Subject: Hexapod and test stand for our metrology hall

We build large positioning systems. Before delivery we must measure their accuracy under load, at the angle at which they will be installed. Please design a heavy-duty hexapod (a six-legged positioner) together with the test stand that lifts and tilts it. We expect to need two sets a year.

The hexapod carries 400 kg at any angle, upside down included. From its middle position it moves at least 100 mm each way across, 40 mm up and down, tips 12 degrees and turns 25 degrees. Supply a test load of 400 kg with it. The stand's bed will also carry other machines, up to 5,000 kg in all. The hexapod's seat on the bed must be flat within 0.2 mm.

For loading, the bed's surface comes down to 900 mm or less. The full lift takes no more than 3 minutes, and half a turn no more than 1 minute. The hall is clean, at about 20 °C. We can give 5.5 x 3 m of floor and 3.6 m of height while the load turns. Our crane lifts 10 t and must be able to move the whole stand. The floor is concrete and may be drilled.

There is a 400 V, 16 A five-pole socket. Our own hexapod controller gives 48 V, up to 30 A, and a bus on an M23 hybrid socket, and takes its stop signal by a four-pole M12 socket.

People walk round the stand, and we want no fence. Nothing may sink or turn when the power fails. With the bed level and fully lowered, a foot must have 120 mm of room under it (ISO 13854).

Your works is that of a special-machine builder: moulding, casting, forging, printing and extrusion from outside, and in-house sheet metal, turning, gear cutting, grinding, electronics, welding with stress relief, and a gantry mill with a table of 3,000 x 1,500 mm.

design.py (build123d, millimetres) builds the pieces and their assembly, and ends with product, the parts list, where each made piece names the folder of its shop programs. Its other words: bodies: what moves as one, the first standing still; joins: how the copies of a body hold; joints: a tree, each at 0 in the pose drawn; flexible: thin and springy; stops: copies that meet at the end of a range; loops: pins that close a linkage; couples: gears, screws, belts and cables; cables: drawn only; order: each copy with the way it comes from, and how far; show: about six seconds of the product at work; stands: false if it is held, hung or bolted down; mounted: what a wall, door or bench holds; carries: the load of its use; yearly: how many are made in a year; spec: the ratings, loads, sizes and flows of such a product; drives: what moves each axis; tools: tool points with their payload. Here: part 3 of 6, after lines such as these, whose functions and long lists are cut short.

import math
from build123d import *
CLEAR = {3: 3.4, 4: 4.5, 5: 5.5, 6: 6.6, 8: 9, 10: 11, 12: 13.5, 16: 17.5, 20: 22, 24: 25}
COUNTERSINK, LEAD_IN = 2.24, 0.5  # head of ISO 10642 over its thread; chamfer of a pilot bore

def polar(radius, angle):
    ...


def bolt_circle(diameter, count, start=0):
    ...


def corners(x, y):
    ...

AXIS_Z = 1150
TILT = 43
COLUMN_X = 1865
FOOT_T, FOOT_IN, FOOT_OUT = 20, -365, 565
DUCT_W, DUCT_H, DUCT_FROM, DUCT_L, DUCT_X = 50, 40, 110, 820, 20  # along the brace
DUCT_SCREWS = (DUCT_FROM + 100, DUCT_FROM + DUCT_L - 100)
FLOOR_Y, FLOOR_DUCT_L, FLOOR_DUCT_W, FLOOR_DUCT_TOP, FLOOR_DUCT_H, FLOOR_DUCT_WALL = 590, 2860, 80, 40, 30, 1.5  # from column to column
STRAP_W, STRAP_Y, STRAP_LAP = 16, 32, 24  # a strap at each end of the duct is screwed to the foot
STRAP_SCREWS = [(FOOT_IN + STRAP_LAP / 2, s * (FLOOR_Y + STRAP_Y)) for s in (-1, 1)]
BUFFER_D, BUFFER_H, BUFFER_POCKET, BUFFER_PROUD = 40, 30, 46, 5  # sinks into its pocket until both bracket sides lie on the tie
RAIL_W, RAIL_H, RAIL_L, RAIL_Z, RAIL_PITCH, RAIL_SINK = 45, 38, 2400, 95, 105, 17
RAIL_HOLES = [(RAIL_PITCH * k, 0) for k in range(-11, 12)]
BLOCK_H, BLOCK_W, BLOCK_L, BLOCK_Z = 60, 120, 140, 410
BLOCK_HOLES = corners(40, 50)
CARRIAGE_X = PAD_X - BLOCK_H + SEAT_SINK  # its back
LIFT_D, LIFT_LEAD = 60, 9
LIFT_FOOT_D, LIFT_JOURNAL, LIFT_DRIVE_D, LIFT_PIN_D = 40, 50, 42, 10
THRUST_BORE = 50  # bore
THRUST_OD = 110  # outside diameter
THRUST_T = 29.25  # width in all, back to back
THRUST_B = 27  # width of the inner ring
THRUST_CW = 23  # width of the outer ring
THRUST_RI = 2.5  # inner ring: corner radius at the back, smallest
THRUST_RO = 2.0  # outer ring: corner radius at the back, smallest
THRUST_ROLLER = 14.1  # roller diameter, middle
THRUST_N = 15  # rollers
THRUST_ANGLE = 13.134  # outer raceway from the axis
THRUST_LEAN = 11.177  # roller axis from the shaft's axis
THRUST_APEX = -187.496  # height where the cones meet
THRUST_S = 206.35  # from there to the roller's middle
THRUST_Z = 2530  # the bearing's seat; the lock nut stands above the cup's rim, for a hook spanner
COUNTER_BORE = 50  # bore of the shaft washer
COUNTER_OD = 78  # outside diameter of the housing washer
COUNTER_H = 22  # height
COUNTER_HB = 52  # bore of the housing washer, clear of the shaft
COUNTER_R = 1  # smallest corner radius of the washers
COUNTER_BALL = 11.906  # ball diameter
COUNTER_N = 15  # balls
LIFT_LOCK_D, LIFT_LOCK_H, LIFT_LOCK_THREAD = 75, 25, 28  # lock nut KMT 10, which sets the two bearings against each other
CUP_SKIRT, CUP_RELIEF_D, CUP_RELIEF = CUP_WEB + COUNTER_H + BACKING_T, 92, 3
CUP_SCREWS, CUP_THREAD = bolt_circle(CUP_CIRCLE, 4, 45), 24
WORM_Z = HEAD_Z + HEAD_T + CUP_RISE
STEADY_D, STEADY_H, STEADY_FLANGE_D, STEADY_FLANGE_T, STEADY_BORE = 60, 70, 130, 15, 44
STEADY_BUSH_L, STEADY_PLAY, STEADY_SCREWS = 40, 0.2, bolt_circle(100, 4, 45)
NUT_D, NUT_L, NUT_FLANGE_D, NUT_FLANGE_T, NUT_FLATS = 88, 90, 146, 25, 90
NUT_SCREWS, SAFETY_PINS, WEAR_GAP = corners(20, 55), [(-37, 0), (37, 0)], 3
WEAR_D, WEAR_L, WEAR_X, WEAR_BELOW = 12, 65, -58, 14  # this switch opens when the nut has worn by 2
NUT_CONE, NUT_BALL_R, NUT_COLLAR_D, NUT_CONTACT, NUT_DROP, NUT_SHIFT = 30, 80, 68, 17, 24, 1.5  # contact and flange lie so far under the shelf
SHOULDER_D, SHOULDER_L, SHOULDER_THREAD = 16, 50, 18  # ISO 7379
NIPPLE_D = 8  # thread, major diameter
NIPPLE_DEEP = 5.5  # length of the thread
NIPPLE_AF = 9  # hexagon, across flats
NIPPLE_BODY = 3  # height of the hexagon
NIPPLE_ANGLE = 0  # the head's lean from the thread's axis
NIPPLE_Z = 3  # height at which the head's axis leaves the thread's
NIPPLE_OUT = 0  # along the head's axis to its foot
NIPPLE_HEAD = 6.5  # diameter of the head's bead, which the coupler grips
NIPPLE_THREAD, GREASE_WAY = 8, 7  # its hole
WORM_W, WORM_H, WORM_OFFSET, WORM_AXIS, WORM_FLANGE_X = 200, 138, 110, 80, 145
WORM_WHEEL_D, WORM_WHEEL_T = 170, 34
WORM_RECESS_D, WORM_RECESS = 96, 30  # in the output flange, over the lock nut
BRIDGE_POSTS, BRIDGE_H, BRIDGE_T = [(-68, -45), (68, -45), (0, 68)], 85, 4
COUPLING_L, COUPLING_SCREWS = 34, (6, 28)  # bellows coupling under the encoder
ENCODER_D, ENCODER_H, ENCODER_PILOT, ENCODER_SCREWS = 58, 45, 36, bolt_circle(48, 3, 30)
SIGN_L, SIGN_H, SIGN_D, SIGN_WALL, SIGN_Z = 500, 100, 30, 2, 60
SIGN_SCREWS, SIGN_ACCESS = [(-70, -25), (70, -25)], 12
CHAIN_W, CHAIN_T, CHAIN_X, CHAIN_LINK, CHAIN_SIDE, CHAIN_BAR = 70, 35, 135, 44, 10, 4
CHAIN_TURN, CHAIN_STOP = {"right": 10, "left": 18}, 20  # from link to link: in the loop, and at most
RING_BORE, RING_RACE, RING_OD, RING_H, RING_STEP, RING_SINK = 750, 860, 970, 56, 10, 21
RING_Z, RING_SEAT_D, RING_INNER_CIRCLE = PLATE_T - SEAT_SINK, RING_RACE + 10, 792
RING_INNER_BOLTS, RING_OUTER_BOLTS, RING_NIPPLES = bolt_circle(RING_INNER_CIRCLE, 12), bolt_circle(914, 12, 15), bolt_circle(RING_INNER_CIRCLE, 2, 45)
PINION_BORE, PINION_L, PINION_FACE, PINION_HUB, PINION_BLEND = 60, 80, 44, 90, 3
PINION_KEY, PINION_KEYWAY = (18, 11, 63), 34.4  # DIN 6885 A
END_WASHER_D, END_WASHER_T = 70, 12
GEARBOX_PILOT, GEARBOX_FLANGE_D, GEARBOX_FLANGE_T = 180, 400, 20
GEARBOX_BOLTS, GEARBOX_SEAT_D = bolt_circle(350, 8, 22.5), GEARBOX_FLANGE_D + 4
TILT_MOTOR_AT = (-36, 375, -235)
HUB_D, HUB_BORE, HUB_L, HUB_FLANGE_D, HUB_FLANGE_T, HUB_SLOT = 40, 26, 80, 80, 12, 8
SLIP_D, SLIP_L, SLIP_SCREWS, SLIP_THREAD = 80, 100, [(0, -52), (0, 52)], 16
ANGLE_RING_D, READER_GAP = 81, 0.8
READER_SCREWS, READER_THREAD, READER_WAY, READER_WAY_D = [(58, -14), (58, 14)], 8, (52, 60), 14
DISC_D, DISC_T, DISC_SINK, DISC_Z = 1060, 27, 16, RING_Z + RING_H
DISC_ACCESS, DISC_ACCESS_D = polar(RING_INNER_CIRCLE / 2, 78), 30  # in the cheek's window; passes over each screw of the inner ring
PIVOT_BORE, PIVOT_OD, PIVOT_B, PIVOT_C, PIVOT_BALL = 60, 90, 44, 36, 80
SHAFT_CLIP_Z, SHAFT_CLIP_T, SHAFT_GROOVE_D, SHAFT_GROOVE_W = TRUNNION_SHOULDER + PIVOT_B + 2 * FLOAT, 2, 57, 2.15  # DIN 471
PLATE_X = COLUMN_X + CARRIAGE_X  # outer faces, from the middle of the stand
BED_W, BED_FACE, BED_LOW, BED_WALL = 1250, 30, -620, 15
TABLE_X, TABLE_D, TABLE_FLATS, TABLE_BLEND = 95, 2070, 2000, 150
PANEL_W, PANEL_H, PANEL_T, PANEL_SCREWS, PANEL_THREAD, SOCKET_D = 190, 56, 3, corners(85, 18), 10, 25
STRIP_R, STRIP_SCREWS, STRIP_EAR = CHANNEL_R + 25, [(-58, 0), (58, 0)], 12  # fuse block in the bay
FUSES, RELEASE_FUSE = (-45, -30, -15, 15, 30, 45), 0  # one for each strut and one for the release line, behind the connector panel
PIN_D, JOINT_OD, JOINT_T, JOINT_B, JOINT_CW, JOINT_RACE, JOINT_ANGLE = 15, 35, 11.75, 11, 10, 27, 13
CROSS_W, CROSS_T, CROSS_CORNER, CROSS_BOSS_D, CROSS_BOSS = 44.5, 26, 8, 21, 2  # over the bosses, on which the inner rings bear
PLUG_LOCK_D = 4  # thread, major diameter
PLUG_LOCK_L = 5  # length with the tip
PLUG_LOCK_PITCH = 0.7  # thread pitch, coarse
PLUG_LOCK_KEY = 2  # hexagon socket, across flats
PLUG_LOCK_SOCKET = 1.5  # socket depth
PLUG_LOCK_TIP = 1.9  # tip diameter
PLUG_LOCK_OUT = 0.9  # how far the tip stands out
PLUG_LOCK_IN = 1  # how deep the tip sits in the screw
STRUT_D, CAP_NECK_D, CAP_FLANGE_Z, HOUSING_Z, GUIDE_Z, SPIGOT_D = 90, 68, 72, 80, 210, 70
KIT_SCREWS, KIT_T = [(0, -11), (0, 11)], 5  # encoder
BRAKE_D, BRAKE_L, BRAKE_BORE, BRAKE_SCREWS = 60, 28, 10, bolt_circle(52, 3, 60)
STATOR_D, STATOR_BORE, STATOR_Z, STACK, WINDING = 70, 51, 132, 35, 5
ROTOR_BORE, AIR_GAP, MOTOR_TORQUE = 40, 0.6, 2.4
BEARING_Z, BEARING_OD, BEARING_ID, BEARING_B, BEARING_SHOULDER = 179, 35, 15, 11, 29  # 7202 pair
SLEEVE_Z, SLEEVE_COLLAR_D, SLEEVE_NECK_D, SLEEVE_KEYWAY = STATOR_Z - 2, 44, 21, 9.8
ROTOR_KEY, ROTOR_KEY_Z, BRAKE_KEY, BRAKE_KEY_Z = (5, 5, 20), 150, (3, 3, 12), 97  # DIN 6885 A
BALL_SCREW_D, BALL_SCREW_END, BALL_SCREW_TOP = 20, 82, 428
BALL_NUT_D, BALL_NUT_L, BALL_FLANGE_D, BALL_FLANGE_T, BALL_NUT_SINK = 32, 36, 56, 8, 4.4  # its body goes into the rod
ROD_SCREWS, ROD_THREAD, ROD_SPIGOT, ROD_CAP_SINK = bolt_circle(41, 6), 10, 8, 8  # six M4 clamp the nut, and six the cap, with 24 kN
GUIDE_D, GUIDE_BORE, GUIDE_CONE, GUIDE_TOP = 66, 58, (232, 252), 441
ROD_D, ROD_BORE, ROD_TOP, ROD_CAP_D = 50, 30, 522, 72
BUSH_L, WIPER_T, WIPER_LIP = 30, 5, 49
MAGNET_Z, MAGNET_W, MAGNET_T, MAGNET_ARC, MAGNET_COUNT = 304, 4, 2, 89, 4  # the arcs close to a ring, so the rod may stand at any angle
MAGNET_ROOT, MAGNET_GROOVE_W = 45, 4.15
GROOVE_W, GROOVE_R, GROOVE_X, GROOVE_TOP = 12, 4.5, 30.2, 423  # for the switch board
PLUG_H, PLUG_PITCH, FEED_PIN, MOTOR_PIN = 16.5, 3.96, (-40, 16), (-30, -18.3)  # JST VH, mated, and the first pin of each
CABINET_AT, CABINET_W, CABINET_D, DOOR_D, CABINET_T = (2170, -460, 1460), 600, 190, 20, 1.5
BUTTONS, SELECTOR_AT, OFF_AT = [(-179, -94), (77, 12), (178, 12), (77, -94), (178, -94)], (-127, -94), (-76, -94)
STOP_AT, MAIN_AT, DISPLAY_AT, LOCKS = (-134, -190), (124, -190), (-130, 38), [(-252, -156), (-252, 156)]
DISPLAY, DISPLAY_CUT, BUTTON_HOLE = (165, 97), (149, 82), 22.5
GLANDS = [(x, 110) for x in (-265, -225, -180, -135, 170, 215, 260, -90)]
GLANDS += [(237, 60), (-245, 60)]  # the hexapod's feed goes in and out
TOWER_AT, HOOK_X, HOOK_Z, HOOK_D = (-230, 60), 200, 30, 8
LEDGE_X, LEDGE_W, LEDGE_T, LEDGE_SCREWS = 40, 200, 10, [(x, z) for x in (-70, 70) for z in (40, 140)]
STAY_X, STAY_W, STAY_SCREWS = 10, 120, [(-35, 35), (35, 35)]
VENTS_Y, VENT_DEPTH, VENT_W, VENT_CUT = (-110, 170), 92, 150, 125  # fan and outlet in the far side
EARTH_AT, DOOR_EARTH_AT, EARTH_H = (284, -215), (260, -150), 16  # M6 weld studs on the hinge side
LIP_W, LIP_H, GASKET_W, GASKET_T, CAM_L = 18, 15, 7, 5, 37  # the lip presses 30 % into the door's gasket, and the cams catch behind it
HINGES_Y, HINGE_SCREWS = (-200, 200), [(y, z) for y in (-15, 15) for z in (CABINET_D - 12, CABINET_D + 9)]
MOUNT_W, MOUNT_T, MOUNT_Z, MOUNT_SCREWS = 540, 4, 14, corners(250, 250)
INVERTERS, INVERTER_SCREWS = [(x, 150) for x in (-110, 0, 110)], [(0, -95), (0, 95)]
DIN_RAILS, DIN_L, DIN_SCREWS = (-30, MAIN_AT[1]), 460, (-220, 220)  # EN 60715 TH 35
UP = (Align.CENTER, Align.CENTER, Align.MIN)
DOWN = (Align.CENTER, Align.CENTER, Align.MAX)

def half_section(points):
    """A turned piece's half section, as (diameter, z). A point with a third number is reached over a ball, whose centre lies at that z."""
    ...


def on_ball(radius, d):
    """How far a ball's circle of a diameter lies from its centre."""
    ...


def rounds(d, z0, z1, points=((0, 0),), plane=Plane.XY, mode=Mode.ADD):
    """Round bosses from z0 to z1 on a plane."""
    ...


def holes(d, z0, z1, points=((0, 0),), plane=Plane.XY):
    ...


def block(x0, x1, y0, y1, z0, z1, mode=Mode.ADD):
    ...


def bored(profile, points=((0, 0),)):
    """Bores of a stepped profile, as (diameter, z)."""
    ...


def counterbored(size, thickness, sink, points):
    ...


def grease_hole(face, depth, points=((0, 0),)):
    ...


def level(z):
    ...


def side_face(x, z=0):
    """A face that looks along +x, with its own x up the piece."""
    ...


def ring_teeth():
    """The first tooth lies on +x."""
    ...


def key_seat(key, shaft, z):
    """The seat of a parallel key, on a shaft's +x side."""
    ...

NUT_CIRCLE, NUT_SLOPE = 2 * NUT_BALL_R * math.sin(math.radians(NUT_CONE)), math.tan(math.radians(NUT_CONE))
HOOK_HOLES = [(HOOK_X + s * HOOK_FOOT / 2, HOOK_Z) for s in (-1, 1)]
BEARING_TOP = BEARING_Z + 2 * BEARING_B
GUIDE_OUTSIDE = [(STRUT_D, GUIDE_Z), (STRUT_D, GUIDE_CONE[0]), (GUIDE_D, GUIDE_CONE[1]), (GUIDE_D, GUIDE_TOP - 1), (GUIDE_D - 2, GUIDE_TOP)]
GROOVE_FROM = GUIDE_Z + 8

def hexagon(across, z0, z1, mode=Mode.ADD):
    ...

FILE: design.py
def make_slotted_nut(bore, outside, height):
    with BuildPart() as nut:
        rounds(outside, 0, height)
        holes(bore, 0, height)
        with PolarLocations(outside / 2, 4):
            Box(4, outside / 8, height, align=UP, mode=Mode.SUBTRACT)
    return nut.part


def make_open_ring(outside, width, thickness, gap, lugs=0):
    """A retaining ring for a bore, as it sits in its groove; lugs: their size, where pliers close it."""
    with BuildPart() as ring:
        with BuildSketch():
            Circle(outside / 2)
            Circle(outside / 2 - width, mode=Mode.SUBTRACT)
            Polygon((0, 0), polar(outside, -gap / 2), polar(outside, gap / 2), align=None, mode=Mode.SUBTRACT)
            if lugs:
                with Locations(*[polar((outside - lugs) / 2 - 0.5, s * gap / 2) for s in (-1, 1)]):
                    Circle(lugs / 2)
                    Circle(lugs / 4, mode=Mode.SUBTRACT)
        extrude(amount=thickness)
    return ring.part


def make_shaft_circlip():
    with BuildPart() as ring:  # DIN 471, as it sits in its groove
        with BuildSketch():
            Circle(SHAFT_GROOVE_D / 2 + 5)
            with Locations(*[polar(SHAFT_GROOVE_D / 2 + 4, a) for a in (-12, 12)]):
                Circle(3.4)
                Circle(1.25, mode=Mode.SUBTRACT)
            Circle(SHAFT_GROOVE_D / 2, mode=Mode.SUBTRACT)
            Rectangle(SHAFT_GROOVE_D, 6.3, align=(Align.MIN, Align.CENTER), mode=Mode.SUBTRACT)
        extrude(amount=SHAFT_CLIP_T)
    return ring.part


def make_grease_nipple():
    lean = math.radians(NIPPLE_ANGLE)
    along = (math.sin(lean), 0, math.cos(lean))
    with BuildPart() as nipple:
        Cylinder(NIPPLE_D / 2, NIPPLE_DEEP, align=(Align.CENTER, Align.CENTER, Align.MAX))
        chamfer(nipple.edges().group_by(Axis.Z)[0], 0.6)
        with BuildSketch():
            RegularPolygon(NIPPLE_AF / 2, 6, major_radius=False, rotation=30)  # a flat faces +x
        extrude(amount=NIPPLE_BODY)
        with BuildSketch(Plane(origin=(0, 0, NIPPLE_Z), x_dir=(along[2], 0, -along[0]), z_dir=(0, -1, 0))):  # half the head
            f = NIPPLE_OUT
            Polygon((0, 0), (3, 0), (3, f), (2.45, f + 1.4), (2.45, f + 2.8), (NIPPLE_HEAD / 2, f + 3.8), (NIPPLE_HEAD / 2, f + 4.9), (1.6, f + 7.5), (0, f + 7.5), align=None)
        revolve(axis=Axis((0, 0, NIPPLE_Z), along))
        with Locations(Plane(origin=(0, 0, NIPPLE_Z), x_dir=(along[2], 0, -along[0]), z_dir=along).offset(NIPPLE_OUT + 7.5)):
            Cylinder(1, 1, mode=Mode.SUBTRACT)
            with Locations((0, 0, -0.9)):
                Sphere(0.9)  # the ball that closes it
        with Locations((0, 0, -NIPPLE_DEEP)):
            Cylinder(1.25, NIPPLE_DEEP + NIPPLE_Z, align=(Align.CENTER, Align.CENTER, Align.MIN), mode=Mode.SUBTRACT)
    return nipple.part


def make_access_plug():
    with BuildPart() as plug:
        rounds(DISC_ACCESS_D + 0.8, -12, 0)
        rounds(DISC_ACCESS_D + 5, 0, 2)
        holes(DISC_ACCESS_D - 4, -12, 0)
    return plug.part


def make_cable_clip(d):
    """The cable runs along x, 1 above the face."""
    with BuildPart() as clip:
        Box(25, d + 11, 0.8, align=UP)
        block(-5, 5, -d / 2 - 1.5, d / 2 + 1.5, 0, d + 2.5)
        holes(d, -5, 5, [(0, d / 2 + 1)], Plane.YZ)
    return clip.part


def make_earth_lug():
    with BuildPart() as lug:  # DIN 46234; its barrel lies along y
        rounds(12, 0, 1)
        block(-3, 3, 0, 10, 0, 1)
        rounds(6, -18, -9, [(0, 3)], Plane.XZ)
        holes(4, -18, -9, [(0, 3)], Plane.XZ)
        holes(6.5, 0, 1)
    return lug.part


def make_gland(thread, across, length):
    with BuildPart() as gland:
        rounds(thread, -8, 0)
        hexagon(across, 0, 4)
        revolve(half_section([(0, 4), (across, 4), (across, length - 5), (across - 5, length), (0, length)]), Axis.Z)
        holes(0.6 * thread, -8, length)
    return gland.part


# ================================================================ bought: lift
def rail_section(play):
    half = [(RAIL_W / 2 + play, 0), (RAIL_W / 2 + play, 14), (RAIL_W / 2 - 5 + play, 19), (RAIL_W / 2 - 5 + play, 25), (RAIL_W / 2 + play, 30), (RAIL_W / 2 + play, RAIL_H - 3), (RAIL_W / 2 - 3, RAIL_H + play)]
    with BuildSketch(Plane.YZ) as sketch:
        Polygon(*half, *[(-y, z) for y, z in reversed(half)], align=None)
    return sketch.sketch


def make_rail():
    with BuildPart() as rail:
        extrude(rail_section(0), RAIL_L / 2, both=True)
        counterbored(12, RAIL_H, RAIL_SINK, RAIL_HOLES)
    return rail.part


def make_runner_block():
    with BuildPart() as runner:
        block(-BLOCK_L / 2, BLOCK_L / 2, -43, 43, 10, BLOCK_H - 2)
        block(-50, 50, -BLOCK_W / 2, BLOCK_W / 2, BLOCK_H - 22, BLOCK_H)
        extrude(rail_section(0.05), BLOCK_L, both=True, mode=Mode.SUBTRACT)
        holes(12, BLOCK_H - 22, BLOCK_H, BLOCK_HOLES)
        add(side_face(BLOCK_L / 2, BLOCK_H - 12) * make_grease_nipple())
    return runner.part


LIFT_SHOULDER, LIFT_NUT_Z = THRUST_Z - CUP_SKIRT, THRUST_Z + THRUST_T
LIFT_THREAD_FROM, LIFT_KEY, LIFT_KEY_Z = FOOT_T + STEADY_H + 20, (12, 8, 100), WORM_Z + (WORM_RECESS + WORM_H) / 2
BRIDGE_Z = WORM_Z + WORM_H + BRIDGE_H
NUT_NIPPLE = Plane((NUT_FLATS / 2, 16, -NUT_FLANGE_T / 2), z_dir=(1, 0, 0))
NUT_CENTRE = NUT_DROP - NUT_CONTACT - on_ball(NUT_BALL_R, NUT_CIRCLE)


def make_lift_screw():
    with BuildPart() as screw:
        rounds(LIFT_FOOT_D - STEADY_PLAY, FOOT_T + 20, LIFT_THREAD_FROM)
        rounds(LIFT_D, LIFT_THREAD_FROM, LIFT_SHOULDER)
        rounds(LIFT_JOURNAL + 0.01, LIFT_SHOULDER, LIFT_NUT_Z)  # k5
        rounds(LIFT_JOURNAL, LIFT_NUT_Z, LIFT_NUT_Z + LIFT_LOCK_THREAD)
        rounds(LIFT_DRIVE_D, LIFT_NUT_Z + LIFT_LOCK_THREAD, WORM_Z + WORM_H)
        rounds(LIFT_PIN_D, WORM_Z + WORM_H, BRIDGE_Z - 43)
        extrude(key_seat(LIFT_KEY, LIFT_DRIVE_D, LIFT_KEY_Z), 10, mode=Mode.SUBTRACT)
    return screw.part


def make_lift_nut():
    low, high = (NUT_CENTRE + on_ball(NUT_BALL_R, d) for d in (NUT_D, NUT_COLLAR_D))
    with BuildPart() as nut:
        rounds(NUT_FLANGE_D, -NUT_FLANGE_T, 0)
        Box(NUT_FLATS, NUT_FLANGE_D, 2 * NUT_L, mode=Mode.INTERSECT)
        revolve(half_section([(0, -NUT_L), (NUT_D, -NUT_L), (NUT_D, low), (NUT_COLLAR_D, high, NUT_CENTRE), (0, high)]), Axis.Z)
        holes(LIFT_D, -NUT_L, NUT_DROP)
        holes(SHOULDER_D + 2 * NUT_SHIFT, -NUT_FLANGE_T, 0, NUT_SCREWS)
        holes(8, -NUT_L, 12 + WEAR_GAP - NUT_L, SAFETY_PINS)
        grease_hole(NUT_NIPPLE, NUT_D / 2)
    return nut.part


def make_safety_nut():
    with BuildPart() as nut:  # rides unloaded on the screw's thread, which is drawn plain
        rounds(NUT_D, -WEAR_GAP - 50, -WEAR_GAP)
        rounds(8, -WEAR_GAP, 10, SAFETY_PINS)
        block(WEAR_X - 10, 0, -10, 10, -WEAR_GAP - 15, -WEAR_GAP)
        block(WEAR_X - 10, WEAR_X + 10, -10, 10, -WEAR_GAP, NUT_DROP + NUT_L - WEAR_BELOW - WEAR_GAP - 1)  # steel flag under the wear switch
        holes(LIFT_D, -WEAR_GAP - 50, 0)
    return nut.part


def make_thrust_outer_ring():
    slope = math.tan(math.radians(THRUST_ANGLE))
    with BuildPart() as ring:
        Cylinder(THRUST_OD / 2, THRUST_CW, align=(Align.CENTER, Align.CENTER, Align.MIN))
        fillet(ring.edges().filter_by(GeomType.CIRCLE).sort_by(Axis.Z)[0], THRUST_RO)
        Cone(0.04 - THRUST_APEX * slope, 0.04 + (THRUST_CW - THRUST_APEX) * slope, THRUST_CW, align=(Align.CENTER, Align.CENTER, Align.MIN), mode=Mode.SUBTRACT)
    return ring.part

def make_thrust_inner_ring():
    half = math.radians(THRUST_ANGLE - THRUST_LEAN)  # the roller's own taper
    slope = math.tan(math.radians(THRUST_LEAN) - half)
    long = 0.68 * THRUST_B
    low, high = THRUST_T - 0.87 * THRUST_B, THRUST_T - 0.19 * THRUST_B  # the raceway lies between two ribs
    r_low, r_high = (low - THRUST_APEX) * slope + 0.05, (high - THRUST_APEX) * slope + 0.05
    cage = (THRUST_BORE + THRUST_OD) / 4 + 0.2 * THRUST_ROLLER
    flare = 0.41 * THRUST_B * math.tan(math.radians(THRUST_LEAN))
    with BuildPart() as ring:
        with Locations((0, 0, (low + high) / 2)):
            Cone(cage - flare, cage + flare, 0.82 * THRUST_B)
            Cone(cage - flare - 0.12 * THRUST_ROLLER, cage + flare - 0.12 * THRUST_ROLLER, 0.82 * THRUST_B, mode=Mode.SUBTRACT)
        with Locations(*[Rot(0, 0, 360 * k / THRUST_N) * Pos(0, 0, THRUST_APEX) * Rot(0, THRUST_LEAN, 0) * Pos(0, 0, THRUST_S) for k in range(THRUST_N)]):
            Cone((THRUST_S - long / 2) * math.tan(half), (THRUST_S + long / 2) * math.tan(half), long)
        with BuildSketch(Plane.XZ):
            Polygon((THRUST_BORE / 2, THRUST_T - THRUST_B), (r_low + 0.12 * THRUST_ROLLER, THRUST_T - THRUST_B), (r_low + 0.12 * THRUST_ROLLER, low), (r_low, low), (r_high, high),
                    (r_high + 0.35 * THRUST_ROLLER, high), (r_high + 0.35 * THRUST_ROLLER, THRUST_T), (THRUST_BORE / 2, THRUST_T), align=None)
        revolve(axis=Axis.Z)
        fillet(ring.edges().filter_by(GeomType.CIRCLE).group_by(Axis.Z)[-1].sort_by(SortBy.RADIUS)[0], THRUST_RI)
    return ring.part


def counter_helper(bore, outside):
    with BuildPart() as washer:
        Cylinder(outside / 2, (COUNTER_H - 0.55 * COUNTER_BALL) / 2, align=(Align.CENTER, Align.CENTER, Align.MIN))
        Cylinder(bore / 2, COUNTER_H, mode=Mode.SUBTRACT)
        fillet(washer.edges().filter_by(GeomType.CIRCLE).group_by(Axis.Z)[0], COUNTER_R)
        with Locations((0, 0, COUNTER_H / 2 + 0.02 * COUNTER_BALL - 0.02)):
            Torus((COUNTER_BORE + COUNTER_OD) / 4, 0.52 * COUNTER_BALL, mode=Mode.SUBTRACT)  # the groove that the balls run in
    return washer.part


def make_counter_housing_washer():
    return counter_helper(COUNTER_HB, COUNTER_OD)


def make_counter_balls():
    with BuildPart() as balls:
        Cylinder((COUNTER_BORE + COUNTER_OD) / 4 + 0.58 * COUNTER_BALL, 0.35 * COUNTER_BALL)  # the cage
        Cylinder((COUNTER_BORE + COUNTER_OD) / 4 - 0.58 * COUNTER_BALL, COUNTER_H, mode=Mode.SUBTRACT)
        with PolarLocations((COUNTER_BORE + COUNTER_OD) / 4, COUNTER_N):
            Sphere(COUNTER_BALL / 2)
    return Pos(0, 0, COUNTER_H / 2) * balls.part


def make_counter_shaft_washer():
    return Location((0, 0, COUNTER_H), (180, 0, 0)) * counter_helper(COUNTER_BORE, COUNTER_OD - 0.2)


def make_worm_gearbox():
    with BuildPart() as case:
        for z0, z1 in ((0, 55), (110, WORM_H)):
            with BuildSketch(level(z0)):
                RectangleRounded(WORM_W, WORM_W, 14)
            extrude(amount=z1 - z0)
        rounds(WORM_W - 14, 55, 110)
        rounds(THRUST_OD - 0.15, -4, 0)
        worm = [(WORM_OFFSET, WORM_AXIS)]
        rounds(110, -WORM_W / 2 + 5, WORM_FLANGE_X, worm, Plane.YZ)
        rounds(160, WORM_FLANGE_X - 15, WORM_FLANGE_X, worm, Plane.YZ)
        rounds(13, WORM_FLANGE_X - 21, WORM_FLANGE_X - 15, [(WORM_OFFSET + y, WORM_AXIS + z) for y, z in bolt_circle(135, 4, 45)], Plane.YZ)  # the motor's screws
        holes(10, WORM_W / 2 - 12, WORM_W / 2, [(x, z) for x in (-75, 75) for z in (35, WORM_H - 14)], Plane.XZ)  # spare fixing holes
        holes(60.1, -4, WORM_H)
        holes(WORM_RECESS_D, -4, WORM_RECESS)
        holes(WORM_WHEEL_D + 1, WORM_AXIS - WORM_WHEEL_T / 2 - 0.05, WORM_AXIS + WORM_WHEEL_T / 2 + 0.05)
        holes(10, 0, CUP_THREAD, CUP_SCREWS)
        holes(6, WORM_H - 14, WORM_H, BRIDGE_POSTS)
        holes(6, -WORM_W / 2, 14 - WORM_W / 2, [(x, SIGN_Z + y) for x, y in SIGN_SCREWS], Plane.YZ)
    return case.part


def make_worm_output():
    with BuildPart() as shaft:
        rounds(60, WORM_RECESS, WORM_H)
        rounds(WORM_WHEEL_D, WORM_AXIS - WORM_WHEEL_T / 2, WORM_AXIS + WORM_WHEEL_T / 2)  # the worm wheel
        holes(LIFT_DRIVE_D, 0, WORM_H)
        block(0, LIFT_DRIVE_D / 2 + 3.3, -LIFT_KEY[0] / 2, LIFT_KEY[0] / 2, 0, WORM_H, Mode.SUBTRACT)
    return shaft.part


def make_motor_frame(d, shield, fins, box):
    """End shield, finned frame and terminal box of an IEC motor, along z from its flange; the box lies toward -y."""
    with BuildPart() as motor:
        rounds(160, 0, 14)
        rounds(d - 30, 0, shield + fins)
        with Locations((0, 0, shield)):
            with PolarLocations(d / 2 - 10, 24):
                Box(20, 4, fins, align=UP)
        with Locations((0, 0, 14)):
            with PolarLocations(d / 2 - 16, 4, 45):
                Cylinder(10, shield - 14, align=UP)
        width, length, height = box
        lid = Plane((0, -d / 2 - height, shield + length / 2 + 5), x_dir=(1, 0, 0), z_dir=(0, -1, 0))
        for grow, depth in ((0, height + 25), (3, 14)):  # the box, and the lid that laps it
            with BuildSketch(lid):
                RectangleRounded(width + grow, length + grow, 8)
            extrude(amount=-depth)
        rounds(9, 0, 3, corners(width / 2 - 9, length / 2 - 9), lid)  # the lid's screws
    return motor.part


def make_fan_cowl(d, length, plug=None):
    """Covers the brake and the fan."""
    with BuildPart() as cowl:
        rounds(d, 0, length)
        fillet(cowl.edges().sort_by(Axis.Z)[-1], 22)
        with GridLocations(16, 16, 6, 6) as grille:
            slots = [(at.position.X, at.position.Y, length) for at in grille.locations]
        with Locations(*slots):
            Box(10, 10, 4, align=DOWN, mode=Mode.SUBTRACT)
        for angle in range(45, 360, 90):
            rounds(9, d / 2 - 1, d / 2 + 3, [(0, 14)], Plane.YZ.rotated((0, 0, angle)))  # its screws
        if plug:
            with Locations((0, 0, plug + 90)):
                Torus(d / 2, 1.5, mode=Mode.SUBTRACT)  # seam between the sleeve over the brake and the fan's cap
            block(-25, 25, -d / 2 + 5, -d / 2 - 65, plug, plug + 90)  # the brake's plug
    return cowl.part


def make_standoff():
    with BuildPart() as post:
        hexagon(13, 0, BRIDGE_H)
        rounds(6, -10, 0)
        holes(6, BRIDGE_H - 14, BRIDGE_H)
    return post.part


def make_bellows_coupling():
    with BuildPart() as coupling:
        rounds(28, 0, COUPLING_L)
        with Locations(*[(0, 0, z) for z in (13, 17, 21)]):
            Torus(14, 1.2, mode=Mode.SUBTRACT)
        holes(LIFT_PIN_D, 0, COUPLING_L)
        holes(4, 0, 14, [(0, z) for z in COUPLING_SCREWS], Plane.YZ)
    return coupling.part


def make_set_screw(d, length):
    with BuildPart() as screw:
        rounds(d, -length, 0)
        hexagon(d / 2, -0.6 * d, 0, Mode.SUBTRACT)
    return screw.part


def make_lift_encoder():
    with BuildPart() as encoder:  # clamping flange 58
        rounds(ENCODER_D, 0, ENCODER_H)
        chamfer(encoder.edges().sort_by(Axis.Z)[-1], 2)
        rounds(ENCODER_PILOT, -10, 0)
        rounds(14, 0, 70, [(0, 28)], Plane.YZ)
        holes(LIFT_PIN_D + 0.05, -10, 20)
        holes(3, 0, 8, ENCODER_SCREWS)
    return encoder.part


def make_stop_buffer():
    with BuildPart() as buffer:
        rounds(BUFFER_D, 0, BUFFER_H)
        rounds(8, -18, 0)
    return buffer.part


def make_proximity_switch(d, length, reach):
    """Stands on its lock nut, and senses at reach below it."""
    with BuildPart() as switch:
        rounds(d, -reach, length - reach)
        hexagon(d + 6, 0, 4)
    return switch.part


STRAP_HOLES = [(s * (COLUMN_X + STRAP_SCREWS[0][0]), STRAP_Y) for s in (-1, 1)]


def make_floor_duct():
    with BuildPart() as duct:
        with BuildSketch(Plane.YZ):
            outside = Polygon((-FLOOR_DUCT_W / 2, 0), (FLOOR_DUCT_W / 2, 0), (FLOOR_DUCT_TOP / 2, FLOOR_DUCT_H), (-FLOOR_DUCT_TOP / 2, FLOOR_DUCT_H), align=None)
            offset(outside, -FLOOR_DUCT_WALL, mode=Mode.SUBTRACT)
        extrude(amount=FLOOR_DUCT_L / 2, both=True)
        edge, wall, across = COLUMN_X + FOOT_IN, FLOOR_DUCT_WALL, (STRAP_Y - STRAP_W / 2, STRAP_Y + STRAP_W / 2)
        for s in (-1, 1):
            block(s * (FLOOR_DUCT_L / 2 - STRAP_LAP), s * (edge - wall), *across, 0, wall)
            block(s * (edge - 2 * wall), s * (edge - wall), *across, 0, FOOT_T + wall)
            block(s * (edge - 2 * wall), s * (edge + STRAP_LAP), *across, FOOT_T, FOOT_T + wall)
        holes(CLEAR[5], FOOT_T, FOOT_T + wall, STRAP_HOLES)
    return duct.part


def make_cable_duct():
    with BuildPart() as duct:
        block(-DUCT_W / 2, DUCT_W / 2, -DUCT_H, 0, 0, DUCT_L)
        block(2 - DUCT_W / 2, DUCT_W / 2 - 2, 2 - DUCT_H, -2, 0, DUCT_L, Mode.SUBTRACT)
        holes(CLEAR[5], 0, 2, [(0, z - DUCT_FROM) for z in DUCT_SCREWS], Plane.XZ)
        holes(10, DUCT_H - 2, DUCT_H, [(0, z - DUCT_FROM) for z in DUCT_SCREWS], Plane.XZ)
    return duct.part


def make_chain_link(screws=()):
    """Along x from its eyes to its pins; a peg beside each pin ends the swing."""
    half, lap = CHAIN_W / 2, CHAIN_SIDE / 2
    with BuildPart() as link:
        with BuildSketch():
            with Locations((CHAIN_LINK / 2, 0)):
                SlotCenterToCenter(CHAIN_LINK, CHAIN_T)
        extrude(amount=half, both=True)
        Box(4 * CHAIN_LINK, CHAIN_T - 2 * CHAIN_BAR, CHAIN_W - 2 * CHAIN_SIDE, mode=Mode.SUBTRACT)
        with Locations((-8, 0, 0), (CHAIN_LINK + 8, 0, 0)):
            Box(CHAIN_LINK + 2, CHAIN_T, CHAIN_W - 2 * CHAIN_SIDE, mode=Mode.SUBTRACT)  # leaves the cross bars
        holes(CHAIN_T + 0.6, lap - half - 0.1, half - lap + 0.1)
        holes(12.2, -half, half)
        with BuildSketch():
            SlotArc(CenterArc((0, 0), 12, -CHAIN_STOP, 2 * CHAIN_STOP, mode=Mode.PRIVATE), 5.05)
        extrude(amount=half, both=True, mode=Mode.SUBTRACT)
        for side in (-1, 1):
            faces = (side * (half - lap - 0.1), side * half)
            holes(CHAIN_T + 0.6, *faces, [(CHAIN_LINK, 0)])
            rounds(12, *faces, [(CHAIN_LINK, 0)])
            rounds(5, *faces, [(CHAIN_LINK + 12, 0)])
        if screws:
            holes(CLEAR[5], -CHAIN_T, CHAIN_T, [(CHAIN_LINK / 2, z - half) for z in screws], Plane.XZ)
    return link.part


# ================================================================ bought: tilt
def make_slewing_inner_ring():
    height = RING_H - RING_STEP
    with BuildPart() as ring:
        rounds(RING_RACE - 2, 0, height)
        with Locations((0, 0, RING_H / 2)):
            Torus(RING_RACE / 2, 10)  # the balls
        bored([(RING_BORE + 2 * LEAD_IN, 0), (RING_BORE, LEAD_IN), (RING_BORE, height)])
        counterbored(20, height, RING_SINK, RING_INNER_BOLTS)
        holes(GREASE_WAY, 0, RING_H / 2 + 4, RING_NIPPLES)
        for x, y in RING_NIPPLES:
            holes(4, 0, RING_RACE - RING_INNER_CIRCLE, plane=Plane((x, y, RING_H / 2), z_dir=(x, y, 0)))  # on to the raceway
    return ring.part


def make_slewing_outer_ring(toothed):
    with BuildPart() as ring:
        if toothed:
            extrude(level(RING_STEP) * ring_teeth(), RING_H - RING_STEP)
        else:
            rounds(RING_OD, RING_STEP, RING_H)
        bored([(RING_RACE + 2, 0), (RING_RACE + 2, RING_H - LEAD_IN), (RING_RACE + 2 + 2 * LEAD_IN, RING_H)])
        with Locations((0, 0, RING_H / 2)):
            Torus(RING_RACE / 2, 10.1, mode=Mode.SUBTRACT)
        holes(16, RING_H - 32, RING_H, RING_OUTER_BOLTS)
    return ring.part


def make_tilt_gearbox():
    x, y, z = TILT_MOTOR_AT
    with BuildPart() as case:  # helical bevel, flange-mounted
        block(-186, 114, -145, 300, -360, -100)
        chamfer(case.edges(), 6)
        block(-186, -181, -75, 160, -305, -155, Mode.SUBTRACT)  # between the foot pads
        for edge in (-360, -143):
            block(-186, -181, -75, 160, edge, edge + 43, Mode.SUBTRACT)  # leaves two ribs from pad to pad
        block(-160, 90, -155, -145, -340, -120)  # bottom cover
        rounds(13, 155, 161, [(u, w) for u in (-145, -35, 75) for w in (-325, -230, -135) if (u, w) != (-35, -230)], Plane.XZ)  # its screws
        holes(14, -186, -166, [(-95, -325), (-95, -135), (185, -230)], Plane.YZ)
        for pad in (-125, 160):
            block(-186, 114, pad, pad + 50, -366, -360)  # the pads run on round the far side
        rounds(18, -100, -94, [(-140, 255), (-140, -110)])  # oil plugs
        rounds(250, -100, -88)
        rounds(13, -88, -80, bolt_circle(236, 8, 22.5))  # the output flange's screws
        rounds(220, -100, -GEARBOX_FLANGE_T)
        with BuildPart(mode=Mode.PRIVATE) as rib:
            with BuildSketch(Plane.XZ):
                Polygon((105, -88), (122, -88), (GEARBOX_FLANGE_D / 2 - 15, -GEARBOX_FLANGE_T), (105, -GEARBOX_FLANGE_T), align=None)
            extrude(amount=7, both=True)
        with PolarLocations(0, 4, 45):
            add(rib.part)
        rounds(GEARBOX_FLANGE_D, -GEARBOX_FLANGE_T, 0)
        rounds(GEARBOX_PILOT - 0.05, 0, 4)
        rounds(200, -366, -360)
        block(x - 95, x + 95, 300, y - 22, z - 95, z + 95)
        block(x - 102, x + 102, y - 22, y, z - 102, z + 102)
        rounds(18, -y - 9, -y, [(x + u, z + w) for u, w in corners(82, 82)], Plane.XZ)  # the motor's screws
        holes(70.1, -200, 4)
        holes(PINION_HUB + 10, 0, 4)
        holes(200.5, -160.05, -119.95)
        holes(CLEAR[16], -GEARBOX_FLANGE_T, 0, GEARBOX_BOLTS)
    return case.part


PINION_Z = 6  # the output shaft's shoulder, from the gearbox's flange
PINION_KEY_Z = PINION_Z + 2 + PINION_KEY[2] / 2


def make_tilt_output():
    end = PINION_Z + PINION_L - END_WASHER_T - 1
    with BuildPart() as shaft:
        rounds(70, -199, PINION_Z)
        rounds(200, -160, -120)  # the last wheel
        rounds(PINION_BORE, PINION_Z, end)
        holes(12, end - 32, end)
        extrude(key_seat(PINION_KEY, PINION_BORE, PINION_KEY_Z), 10, mode=Mode.SUBTRACT)
    return shaft.part


def make_slip_ring_body():
    with BuildPart() as body:
        rounds(SLIP_D, -SLIP_L, 0)
        with BuildSketch():
            SlotOverall(124, 40, rotation=90)
        extrude(amount=-6)
        holes(44.1, -SLIP_L + 10, 0)
        holes(56.1, -SLIP_L + 19.95, -19.95)
        holes(CLEAR[6], -6, 0, SLIP_SCREWS)
    return body.part


def make_slip_ring_rotor():
    reach = DISC_Z - HUB_L
    with BuildPart() as rotor:
        rounds(44, -SLIP_L + 11, reach)
        rounds(56, -SLIP_L + 20, -20)  # the stack of rings
        rounds(HUB_BORE - 1, reach, reach + 20)  # spigot and blade float in the hub
        block(-HUB_D / 2 + 1, HUB_D / 2 - 1, 0.2 - HUB_SLOT / 2, HUB_SLOT / 2 - 0.2, reach, reach + HUB_SLOT - 1)
        holes(14, reach, reach + 20)
    return rotor.part


def make_angle_ring():
    with BuildPart() as ring:
        rounds(ANGLE_RING_D, 0, 10)
        rounds(54, 10, 18)
        holes(HUB_D, 0, 18)
    return ring.part


def make_angle_reader():
    with BuildPart() as reader:
        block(ANGLE_RING_D / 2 + READER_GAP, ANGLE_RING_D / 2 + READER_GAP + 25, -17.5, 17.5, 0, 10)
        fillet(reader.edges().filter_by(Axis.Z), 1.5)
        holes(CLEAR[3], 0, 10, READER_SCREWS)
    return reader.part


def make_pivot_outer_ring():
    with BuildPart() as ring:
        rounds(PIVOT_OD, -PIVOT_C / 2, PIVOT_C / 2)
        chamfer(ring.edges().filter_by(GeomType.CIRCLE), 1)
        Sphere(PIVOT_BALL / 2 + 0.03, mode=Mode.SUBTRACT)
    return ring.part


def make_pivot_inner_ring():
    with BuildPart() as ring:
        Sphere(PIVOT_BALL / 2)
        Box(PIVOT_OD, PIVOT_OD, PIVOT_B, mode=Mode.INTERSECT)
        bored([(PIVOT_BORE + 2, -PIVOT_B / 2), (PIVOT_BORE, 1 - PIVOT_B / 2), (PIVOT_BORE, PIVOT_B / 2 - 1), (PIVOT_BORE + 2, PIVOT_B / 2)])
    return ring.part


def make_support_washer(bore, outside, thickness):
    with BuildPart() as washer:
        rounds(outside, 0, thickness)
        bored([(bore + 2 * LEAD_IN, 0), (bore, LEAD_IN), (bore, thickness)])
    return washer.part


# ================================================================ bought: strut
def joint_raceway(z):
    return JOINT_RACE + 2 * z * math.tan(math.radians(JOINT_ANGLE)), z


def make_joint_outer_ring():
    with BuildPart() as ring:
        rounds(JOINT_OD, 0, JOINT_CW)
        chamfer(ring.edges().filter_by(GeomType.CIRCLE), LEAD_IN)
        bored([joint_raceway(0), joint_raceway(JOINT_CW)])
    return ring.part


def make_joint_inner_ring():
    front, cover = JOINT_T - JOINT_B, JOINT_CW + 0.2
    rollers = [(CROSS_BOSS_D, 2), joint_raceway(2), joint_raceway(JOINT_CW - 1), (JOINT_RACE, JOINT_CW - 1)]  # as the cone that they sweep
    cover_ring = [(JOINT_RACE, cover), (JOINT_OD - 1, cover), (JOINT_RACE, JOINT_T)]
    with BuildPart() as ring:
        revolve(half_section([(PIN_D, front), (CROSS_BOSS_D, front), *rollers, *cover_ring, (PIN_D + 2 * LEAD_IN, JOINT_T), (PIN_D, JOINT_T - LEAD_IN)]), Axis.Z)
    return ring.part


def make_plug_lock_screw():
    up = (Align.CENTER, Align.CENTER, Align.MIN)
    with BuildPart() as screw:
        with Locations((0, 0, PLUG_LOCK_OUT)):
            Cylinder(PLUG_LOCK_D / 2, PLUG_LOCK_L - PLUG_LOCK_OUT, align=up)
        chamfer(screw.edges().filter_by(GeomType.CIRCLE), 0.6 * PLUG_LOCK_PITCH)
        with Locations((0, 0, PLUG_LOCK_OUT)):
            Cylinder(PLUG_LOCK_TIP / 2, PLUG_LOCK_IN, align=up, mode=Mode.SUBTRACT)
        with BuildSketch(Plane.XY.offset(PLUG_LOCK_L)):
            RegularPolygon(PLUG_LOCK_KEY / 2, 6, major_radius=False)
        extrude(amount=-PLUG_LOCK_SOCKET, mode=Mode.SUBTRACT)
    return screw.part


def make_plug_lock_tip():
    with BuildPart() as tip:
        Cylinder(PLUG_LOCK_TIP / 2, PLUG_LOCK_OUT + PLUG_LOCK_IN, align=(Align.CENTER, Align.CENTER, Align.MIN))
        chamfer(tip.edges().sort_by(Axis.Z)[0], 0.08 * PLUG_LOCK_TIP)
    return tip.part


def make_ball_screw():
    with BuildPart() as screw:
        rounds(BRAKE_BORE, BALL_SCREW_END, SLEEVE_Z - 10)
        rounds(BEARING_ID, SLEEVE_Z - 10, BEARING_TOP)
        rounds(BALL_SCREW_D, BEARING_TOP, BALL_SCREW_TOP)
        hexagon(8, BALL_SCREW_TOP - 10, BALL_SCREW_TOP, Mode.SUBTRACT)  # a key through the rod holds it while its lock nut is tightened
        extrude(key_seat(ROTOR_KEY, BEARING_ID, ROTOR_KEY_Z), 5, mode=Mode.SUBTRACT)
        extrude(key_seat(BRAKE_KEY, BRAKE_BORE, BRAKE_KEY_Z), 5, mode=Mode.SUBTRACT)
    return screw.part


def make_ball_nut():
    with BuildPart() as nut:
        rounds(BALL_NUT_D - 0.03, -BALL_NUT_L, BALL_FLANGE_T)
        chamfer(nut.edges().sort_by(Axis.Z)[0], LEAD_IN)
        rounds(BALL_FLANGE_D, 0, BALL_FLANGE_T)
        holes(BALL_SCREW_D, -BALL_NUT_L, BALL_FLANGE_T)
        counterbored(4, BALL_FLANGE_T, BALL_NUT_SINK, ROD_SCREWS)
    return nut.part


def make_bearing_outer_ring():
    with BuildPart() as ring:
        rounds(BEARING_OD, 0, BEARING_B)
        chamfer(ring.edges().filter_by(GeomType.CIRCLE), LEAD_IN)
        holes(BEARING_SHOULDER - 0.4, 0, BEARING_B)
        with Locations((0, 0, BEARING_B / 2)):
            Torus(12.5, 3.03, mode=Mode.SUBTRACT)
    return ring.part


def make_bearing_inner_ring():
    with BuildPart() as ring:
        rounds(SLEEVE_NECK_D + 1, 0, BEARING_B)
        with Locations((0, 0, BEARING_B / 2)):
            Torus(12.5, 3)  # the balls
        holes(BEARING_ID, 0, BEARING_B)
    return ring.part


def make_stator():
    with BuildPart() as stator:
        rounds(STATOR_D, 0, STACK)
        chamfer(stator.edges().filter_by(GeomType.CIRCLE), LEAD_IN)
        holes(STATOR_BORE, 0, STACK)
        with PolarLocations(STATOR_BORE / 2, 18):
            Box(2.4, 1.2, STACK, align=UP, mode=Mode.SUBTRACT)  # slot mouths
    return stator.part


def make_end_winding():
    with BuildPart() as winding:
        rounds(STATOR_D - 5, 0, WINDING)
        holes(STATOR_BORE + 2.6, 0, WINDING)
        chamfer(winding.edges().group_by(Axis.Z)[-1], 1.5)
    return winding.part


def make_rotor():
    with BuildPart() as rotor:
        rounds(STATOR_BORE - 2 * AIR_GAP, 0, STACK + 4)
        holes(ROTOR_BORE, 0, STACK + 4)
        with PolarLocations(STATOR_BORE / 2 - AIR_GAP, 20):
            Box(4, 0.5, STACK + 4, align=UP, mode=Mode.SUBTRACT)  # between the magnets
    return rotor.part


def make_brake_body():
    with BuildPart() as brake:
        rounds(BRAKE_D, 0, 4)  # friction flange
        rounds(6, 4, 9.1, BRAKE_SCREWS)
        rounds(BRAKE_D, 9.1, BRAKE_L)  # armature, springs and coil
        holes(19, 0, BRAKE_L)
        holes(CLEAR[3], 0, BRAKE_L, BRAKE_SCREWS)
    return brake.part


def make_brake_disc():
    with BuildPart() as disc:
        rounds(44, 4.15, 8.95)  # let off
        rounds(18, 4.15, 18)
        holes(BRAKE_BORE, 0, 18)
        block(0, BRAKE_BORE / 2 + 1.4, -BRAKE_KEY[0] / 2, BRAKE_KEY[0] / 2, 0, 18, Mode.SUBTRACT)
    return disc.part


def make_switch_magnet():
    with BuildPart() as magnet:
        rounds(MAGNET_ROOT + 2 * MAGNET_T, -MAGNET_W / 2, MAGNET_W / 2)
        holes(MAGNET_ROOT + 0.05, -MAGNET_W / 2, MAGNET_W / 2)
        with BuildSketch():
            Polygon((0, 0), polar(ROD_D, -MAGNET_ARC / 2), polar(ROD_D, MAGNET_ARC / 2), align=None)
        extrude(amount=MAGNET_W, both=True, mode=Mode.INTERSECT)
    return magnet.part


def make_wiper():
    case = [(GUIDE_BORE - 2 * LEAD_IN, 0), (GUIDE_BORE, LEAD_IN), (GUIDE_BORE, WIPER_T)]
    with BuildPart() as wiper:
        revolve(half_section([*case, (WIPER_LIP, WIPER_T), (WIPER_LIP, WIPER_T - 1), (ROD_D + 1, WIPER_T - 3), (ROD_D + 1, 0)]), Axis.Z)
    return wiper.part


def make_kit_encoder():
    with BuildPart() as encoder:
        rounds(30, 0, KIT_T)
        holes(CLEAR[3], 0, KIT_T, KIT_SCREWS)
    return encoder.part


def make_board_plug(poles):
    """A JST VH header with its plug on, from the first pin along x."""
    with BuildPart() as plug:
        block(-PLUG_PITCH / 2, (poles - 0.5) * PLUG_PITCH, -4.8, 3.7, 0, PLUG_H)
        holes(2.6, PLUG_H - 3, PLUG_H, [(k * PLUG_PITCH, 0) for k in range(poles)])
    return plug.part


def make_groove_cover():
    outside = [(STRUT_D, GROOVE_FROM + 8), *GUIDE_OUTSIDE[1:3], (GUIDE_D, GROOVE_TOP + 5)]
    with BuildPart() as tape:
        revolve(half_section(outside + [(d + 0.6, z) for d, z in reversed(outside)]), Axis.Z)
        block(0, STRUT_D, -GROOVE_W / 2 - 4, GROOVE_W / 2 + 4, GUIDE_Z, GUIDE_TOP, Mode.INTERSECT)
    return tape.part


def make_base_socket():
    with BuildPart() as socket:
        hexagon(30, 0, 4)
        rounds(SOCKET_D, -14, 0)
        rounds(23, 4, 20)
        holes(17, 8, 20)
    return socket.part


def make_base_plug():
    with BuildPart() as plug:
        revolve(half_section([(23, 0), (28, 0), (28, 22), (24, 24), (24, 55), (16, 66), (11, 66), (11, 20), (23, 14)]), Axis.Z)
    return plug.part


def make_mains_plug():
    with BuildPart() as plug:  # IEC 60309, 5 poles
        revolve(half_section([(12, 0), (30, 0), (36, 30), (66, 45), (66, 110), (56, 110), (56, 146), (50, 146), (50, 112), (0, 112), (0, 40), (12, 40)]), Axis.Z)
        rounds(5, 112, 143, bolt_circle(26.5, 5))
    return plug.part


def make_distributor():
    with BuildPart() as strip:
        block(-52, 52, -12, 12, 0, 16)
        block(-64, 64, -6, 6, 0, STRIP_EAR)
        holes(CLEAR[4], 0, STRIP_EAR, STRIP_SCREWS)
        holes(4, 8, 16, [(10 * k - 45, -5) for k in range(10)])
        for x in (*FUSES, RELEASE_FUSE):
            block(x - 0.4, x + 0.4, 4, 12, 2.5, 13.5, Mode.SUBTRACT)
    return strip.part


def make_blade_fuse():
    with BuildPart() as fuse:  # ISO 8820-3, mini
        block(-1.9, 1.9, -5.5, 5.5, 0, 8.8)
        for y in (-5.4, 2.6):
            block(-0.42, 0.42, y, y + 2.8, -7.5, 0)
    return fuse.part


# ================================================================ bought: cabinet
def roof(y):
    """The cabinet's roof (y above 0) or floor from below, with (x, z) as its points."""
    return Plane((0, y, 0), x_dir=(1, 0, 0), z_dir=(0, -1, 0))


def make_enclosure():
    half, inner, lip = CABINET_W / 2, CABINET_W / 2 - CABINET_T, CABINET_W / 2 - LIP_W
    with BuildPart() as box:
        block(-half, half, -half, half, 0, CABINET_D)
        fillet(box.edges().filter_by(Axis.Z), 3)
        block(-inner, inner, -inner, inner, CABINET_T, CABINET_D - CABINET_T, Mode.SUBTRACT)
        block(-lip - CABINET_T, lip + CABINET_T, -lip - CABINET_T, lip + CABINET_T, CABINET_D, CABINET_D + LIP_H)
        block(-lip - GASKET_W, lip + GASKET_W, -lip - GASKET_W, lip + GASKET_W, CABINET_D + LIP_H - CABINET_T, CABINET_D + LIP_H)
        block(-lip, lip, -lip, lip, CABINET_D - CABINET_T, CABINET_D + LIP_H, Mode.SUBTRACT)
        rounds(16, CABINET_T, MOUNT_Z, MOUNT_SCREWS)
        holes(8, CABINET_T + 1, MOUNT_Z, MOUNT_SCREWS)
        rounds(6, CABINET_T, CABINET_T + EARTH_H, [EARTH_AT])
        holes(20.4, 0, 5, GLANDS, roof(-inner))
        holes(CLEAR[8], 0, 5, [(LEDGE_X + x, z) for x, z in LEDGE_SCREWS], roof(-inner))
        holes(CLEAR[8], 0, 5, [(STAY_X + x, z) for x, z in STAY_SCREWS], roof(half))
        holes(BUTTON_HOLE, 0, 5, [TOWER_AT], roof(half))
        holes(CLEAR[HOOK_D], 0, 5, HOOK_HOLES, roof(half))
        with Locations(*[(half, y, VENT_DEPTH) for y in VENTS_Y]):
            Box(10, VENT_CUT, VENT_CUT, mode=Mode.SUBTRACT)
        holes(3.2, inner, half, [(y + v, z) for y in HINGES_Y for v, z in HINGE_SCREWS if z < CABINET_D], Plane.YZ)
    return box.part


def make_door():
    half, inner, front = CABINET_W / 2, CABINET_W / 2 - CABINET_T, CABINET_D + DOOR_D
    with BuildPart() as door:
        block(-half, half, -half, half, CABINET_D, front)
        fillet(door.edges().filter_by(Axis.Z) + door.edges().group_by(Axis.Z)[-1], 3)
        block(-inner, inner, -inner, inner, CABINET_D, front - CABINET_T, Mode.SUBTRACT)
        rounds(6, front - CABINET_T - EARTH_H, front - CABINET_T, [DOOR_EARTH_AT])
        holes(BUTTON_HOLE, CABINET_D, front, [*BUTTONS, *LOCKS, SELECTOR_AT, OFF_AT, STOP_AT, MAIN_AT])
        with Locations((*DISPLAY_AT, front)):
            Box(*DISPLAY_CUT, 10, mode=Mode.SUBTRACT)
        holes(3.2, inner, half, [(y + v, z) for y in HINGES_Y for v, z in HINGE_SCREWS if z > CABINET_D], Plane.YZ)
    return door.part


def make_door_gasket():
    opening = CABINET_W - 2 * LIP_W
    with BuildPart() as gasket:
        with BuildSketch():
            RectangleRounded(opening + 2 * GASKET_W, opening + 2 * GASKET_W, GASKET_W / 2)
            Rectangle(opening, opening, mode=Mode.SUBTRACT)
        extrude(amount=GASKET_T)
    return gasket.part


def make_lock_cam():
    with BuildPart() as cam:
        rounds(30, 0, 14)
        rounds(26, 14, DOOR_D + 3)
        block(-CAM_L, 0, -9, 9, DOOR_D, DOOR_D + 3)
        holes(22, 0, 14)
    return cam.part


def make_door_hinge():
    with BuildPart() as hinge:
        block(-25, 25, CABINET_D - 20, CABINET_D + 16, 0, 2)
        rounds(7, -25, 25, [(CABINET_D - 1, 4)], Plane.YZ)
        holes(4.5, 0, 2, HINGE_SCREWS)
    return hinge.part


def make_operator(d, height, neck=None):
    """The front of a button, switch or lock for a 22.5 hole (IEC 60947-5-1)."""
    with BuildPart() as operator:
        rounds(22, -16, 0)
        rounds(neck or d, 0, height)
        rounds(d, height - min(height, 14), height)
        fillet(operator.edges().sort_by(Axis.Z)[-1], d / 10)
    return operator.part


def make_selector():
    with BuildPart() as selector:
        add(make_operator(29, 10))
        with Locations(Rot(0, 0, 45)):
            Box(7, 26, 24, align=UP)
    return selector.part


def make_main_knob():
    with BuildPart() as knob:
        rounds(22, -16, 0)
        rounds(56, 0, 16)
        block(-30, 34, -7, 7, 14, 34)
        block(-11, 11, -3.2, 3.2, -16, -9, Mode.SUBTRACT)  # takes the switch's shaft as the door shuts
    return knob.part


def make_legend_plate(width, height, radius, rise=0):
    with BuildPart() as plate:
        with BuildSketch():
            with Locations((0, rise)):
                RectangleRounded(width, height, radius)
            Circle(BUTTON_HOLE / 2, mode=Mode.SUBTRACT)
        extrude(amount=2)
    return plate.part


def make_contact_block():
    with BuildPart() as contacts:
        rounds(30, 0, 14)
        block(-15, 15, -20, 20, 14, 42)
        holes(22, 0, 14)
    return contacts.part


def make_operator_panel():
    with BuildPart() as panel:
        with BuildSketch():
            RectangleRounded(*DISPLAY, 4)
        extrude(amount=6)
        Box(DISPLAY_CUT[0] - 1, DISPLAY_CUT[1] - 1, 30, align=DOWN)
        with Locations(*[(x, 0, -CABINET_T) for x in (-50, 50)]):
            Box(12, DISPLAY_CUT[1] + 1, 2, align=DOWN)  # its clips catch behind the door
        block(-62, 25, 4, 35, 5, 6, Mode.SUBTRACT)
        with Locations(*[(x, y, 6) for x in range(-55, 30, 19) for y in (-14, -32)], *[(x, y, 6) for x in (45, 63) for y in (28, 10, -14, -32)]):
            Box(13, 11, 1, align=UP)
    return panel.part


def make_filter(fan):
    """Louvres over a filter mat, for a square cut-out; z points out of the wall."""
    half = VENT_CUT / 2 - 0.5
    with BuildPart() as vent:
        with BuildSketch():
            RectangleRounded(VENT_W, VENT_W, 5)
        extrude(amount=6)
        block(-half, half, -half, half, -12, 0)
        with Locations(*[(x, 0, -CABINET_T) for x in (-30, 30)]):
            Box(12, VENT_CUT + 1, 2, align=DOWN)  # its clips catch behind the wall
        with Locations(*[(0, y, 0) for y in range(-54, 55, 9)]):
            Box(VENT_CUT - 12, 6, 30, mode=Mode.SUBTRACT)
        if fan:
            block(-60, 60, -60, 60, -50, -12)
            holes(115, -50, -12)
            rounds(45, -50, -12)
            with Locations((0, 0, -12)):
                with PolarLocations(40, 4, 45):
                    Box(42, 4, 3, align=DOWN)  # the spider that carries the motor
    return vent.part


def make_tower_foot():
    with BuildPart() as foot:
        rounds(70, 0, 30)
        rounds(22, -14, 0)
        holes(12, -14, 20)
    return foot.part


def make_inverter():
    with BuildPart() as inverter:
        block(-36, 36, -102, 102, 0, 3)
        block(-36, 36, -86, 86, 3, 150)
        with Locations(*[(x, 0, 8) for x in range(-28, 29, 8)]):
            Box(4, 180, 40, align=UP, mode=Mode.SUBTRACT)  # cooling fins
        holes(CLEAR[4], 0, 3, INVERTER_SCREWS)
    return inverter.part


def make_brake_resistor():
    with BuildPart() as resistor:
        block(-20, 20, -102, 102, 0, 3)
        block(-20, 20, -86, 86, 3, 24)
        holes(CLEAR[4], 0, 3, INVERTER_SCREWS)
    return resistor.part


def make_brake_chopper():
    with BuildPart() as chopper:
        block(-30, 30, -102, 102, 0, 3)
        block(-30, 30, -86, 86, 3, 95)
        with Locations(*[(x, 0, 8) for x in range(-24, 25, 8)]):
            Box(4, 180, 50, align=UP, mode=Mode.SUBTRACT)  # cooling fins
        holes(CLEAR[4], 0, 3, INVERTER_SCREWS)
    return chopper.part

def make_din_rail():
    half = [(12.5, 1), (12.5, 7.5), (17.5, 7.5), (17.5, 6.5), (13.5, 6.5), (13.5, 0)]
    with BuildPart() as rail:
        with BuildSketch(Plane.YZ):
            Polygon(*half[::-1], *[(-y, z) for y, z in half], align=None)
        extrude(amount=DIN_L / 2, both=True)
        holes(CLEAR[4], 0, 1, [(x, 0) for x in DIN_SCREWS])
    return rail.part


def make_rail_device(width, height, depth, shaft=False):
    """A device that clips on a DIN rail; its shaft reaches the handle in the door."""
    with BuildPart() as device:
        if shaft:
            block(-3, 3, -3, 3, depth, CABINET_D + DOOR_D - 8 - MOUNT_Z - MOUNT_T)
        block(-width / 2, width / 2, -height / 2, height / 2, 2, depth - 20)
        block(-width / 2, width / 2, -22, 22, depth - 20, depth)
        block(-width / 2, width / 2, -17.5, 17.5, 6.5, 7.5, Mode.SUBTRACT)
        block(-width / 2, width / 2, -17, 17, 0, 6.5, Mode.SUBTRACT)  # its foot catches under the rail's flanges
    return device.part


# ================================================================ places, bodies and the order of assembly
PLACES, BODIES, JOINS, JOINTS, LOOPS, COUPLES, DRIVES, STOPS, MOUNTED = {}, {"frame": []}, [], [], [], [], [], [], []
X, Y, Z = Vector(1, 0, 0), Vector(0, 1, 0), Vector(0, 0, 1)


def spot(frame, point):
    return [round(v, 4) for v in (frame * Pos(point)).position]


def heading(frame, way):
    return [round(v, 6) for v in (frame * Pos(way)).position - frame.position]


def stand(origin, z_dir, x_dir=None):
    return Plane(origin, x_dir=x_dir, z_dir=z_dir).location


class Bench:
    """Pieces that are put together in one frame, step by step."""

    def __init__(self, frame, body):
        self.frame, self.body, self.steps = frame, body, []

    def copy(self, piece, place, body=None):
        PLACES.setdefault(piece, []).append(self.frame * place)
        name = f"{piece}-{len(PLACES[piece])}"
        BODIES.setdefault(body or self.body, []).append(name)
        return name

    def step(self, names, way=None, travel=0, path=None, **more):
        step = {"put": names, **more}
        if path:
            step["path"] = [heading(self.frame, move) for move in path]
        elif way is not None:
            step |= {"from": heading(self.frame, way), "travel": travel}
        self.steps.append(step)

    def put(self, piece, place, way=None, travel=0, body=None, path=None, **joins):
        """One copy; weld=, press=, glue= or snap= name what it is joined to."""
        name = self.copy(piece, place, body)
        self.step([name], way, travel, path)
        for kind, others in joins.items():
            JOINS.extend([name, other, kind] for other in ([others] if isinstance(others, str) else others))
        return name

    def unit(self, parts, way, travel):
        """The parts of one bought unit."""
        names = [self.copy(*part) for part in parts]
        self.step(names, way, travel)
        return names

    def row(self, piece, face, points=((0, 0),), body=None, travel=None, then=(), **more):
        """Screws, nuts or washers that come square onto a face; then: the rest of the way out."""
        face = face.location if isinstance(face, Plane) else face
        names = [self.copy(piece, face * Pos(x, y), body) for x, y in points]
        way, travel = Vector(heading(face, Z)), travel or float(piece.rpartition("x")[2]) + 2
        self.step(names, way, travel, then and [way * travel, *then], **more)
        return names

    def fit(self, name, group, way=None, travel=0, path=None, **more):
        """A group that was built aside."""
        self.steps.append({"group": name, "steps": group.steps})
        self.step(["@" + name], way, travel, path, **more)


def joint(name, kind, on, moves, frame, axis=Z, limits=None, **more):
    JOINTS.append({"name": name, "type": kind, "on": on, "moves": moves, "at": spot(frame, (0, 0, 0)), "axis": heading(frame, axis), **({"range": limits} if limits else {}), **more})


CRADLE = Location((0, 0, AXIS_Z), (TILT, 0, 0))
HEXAPOD = CRADLE * Pos(TABLE_X, 0, BED_FACE)
CABINET = stand(CABINET_AT, -Y, X)
TURNS = {"right": 0, "left": 180}  # the columns are one design, turned half round
COLUMNS = {side: Rot(0, 0, turn) * Pos(COLUMN_X, 0, 0) for side, turn in TURNS.items()}
CARRIAGE = stand((CARRIAGE_X, 0, AXIS_Z), -X, -Y)
ENDS = {side: CRADLE * Rot(0, 0, turn) * stand((PLATE_X, 0, 0), -X, -Y) for side, turn in TURNS.items()}
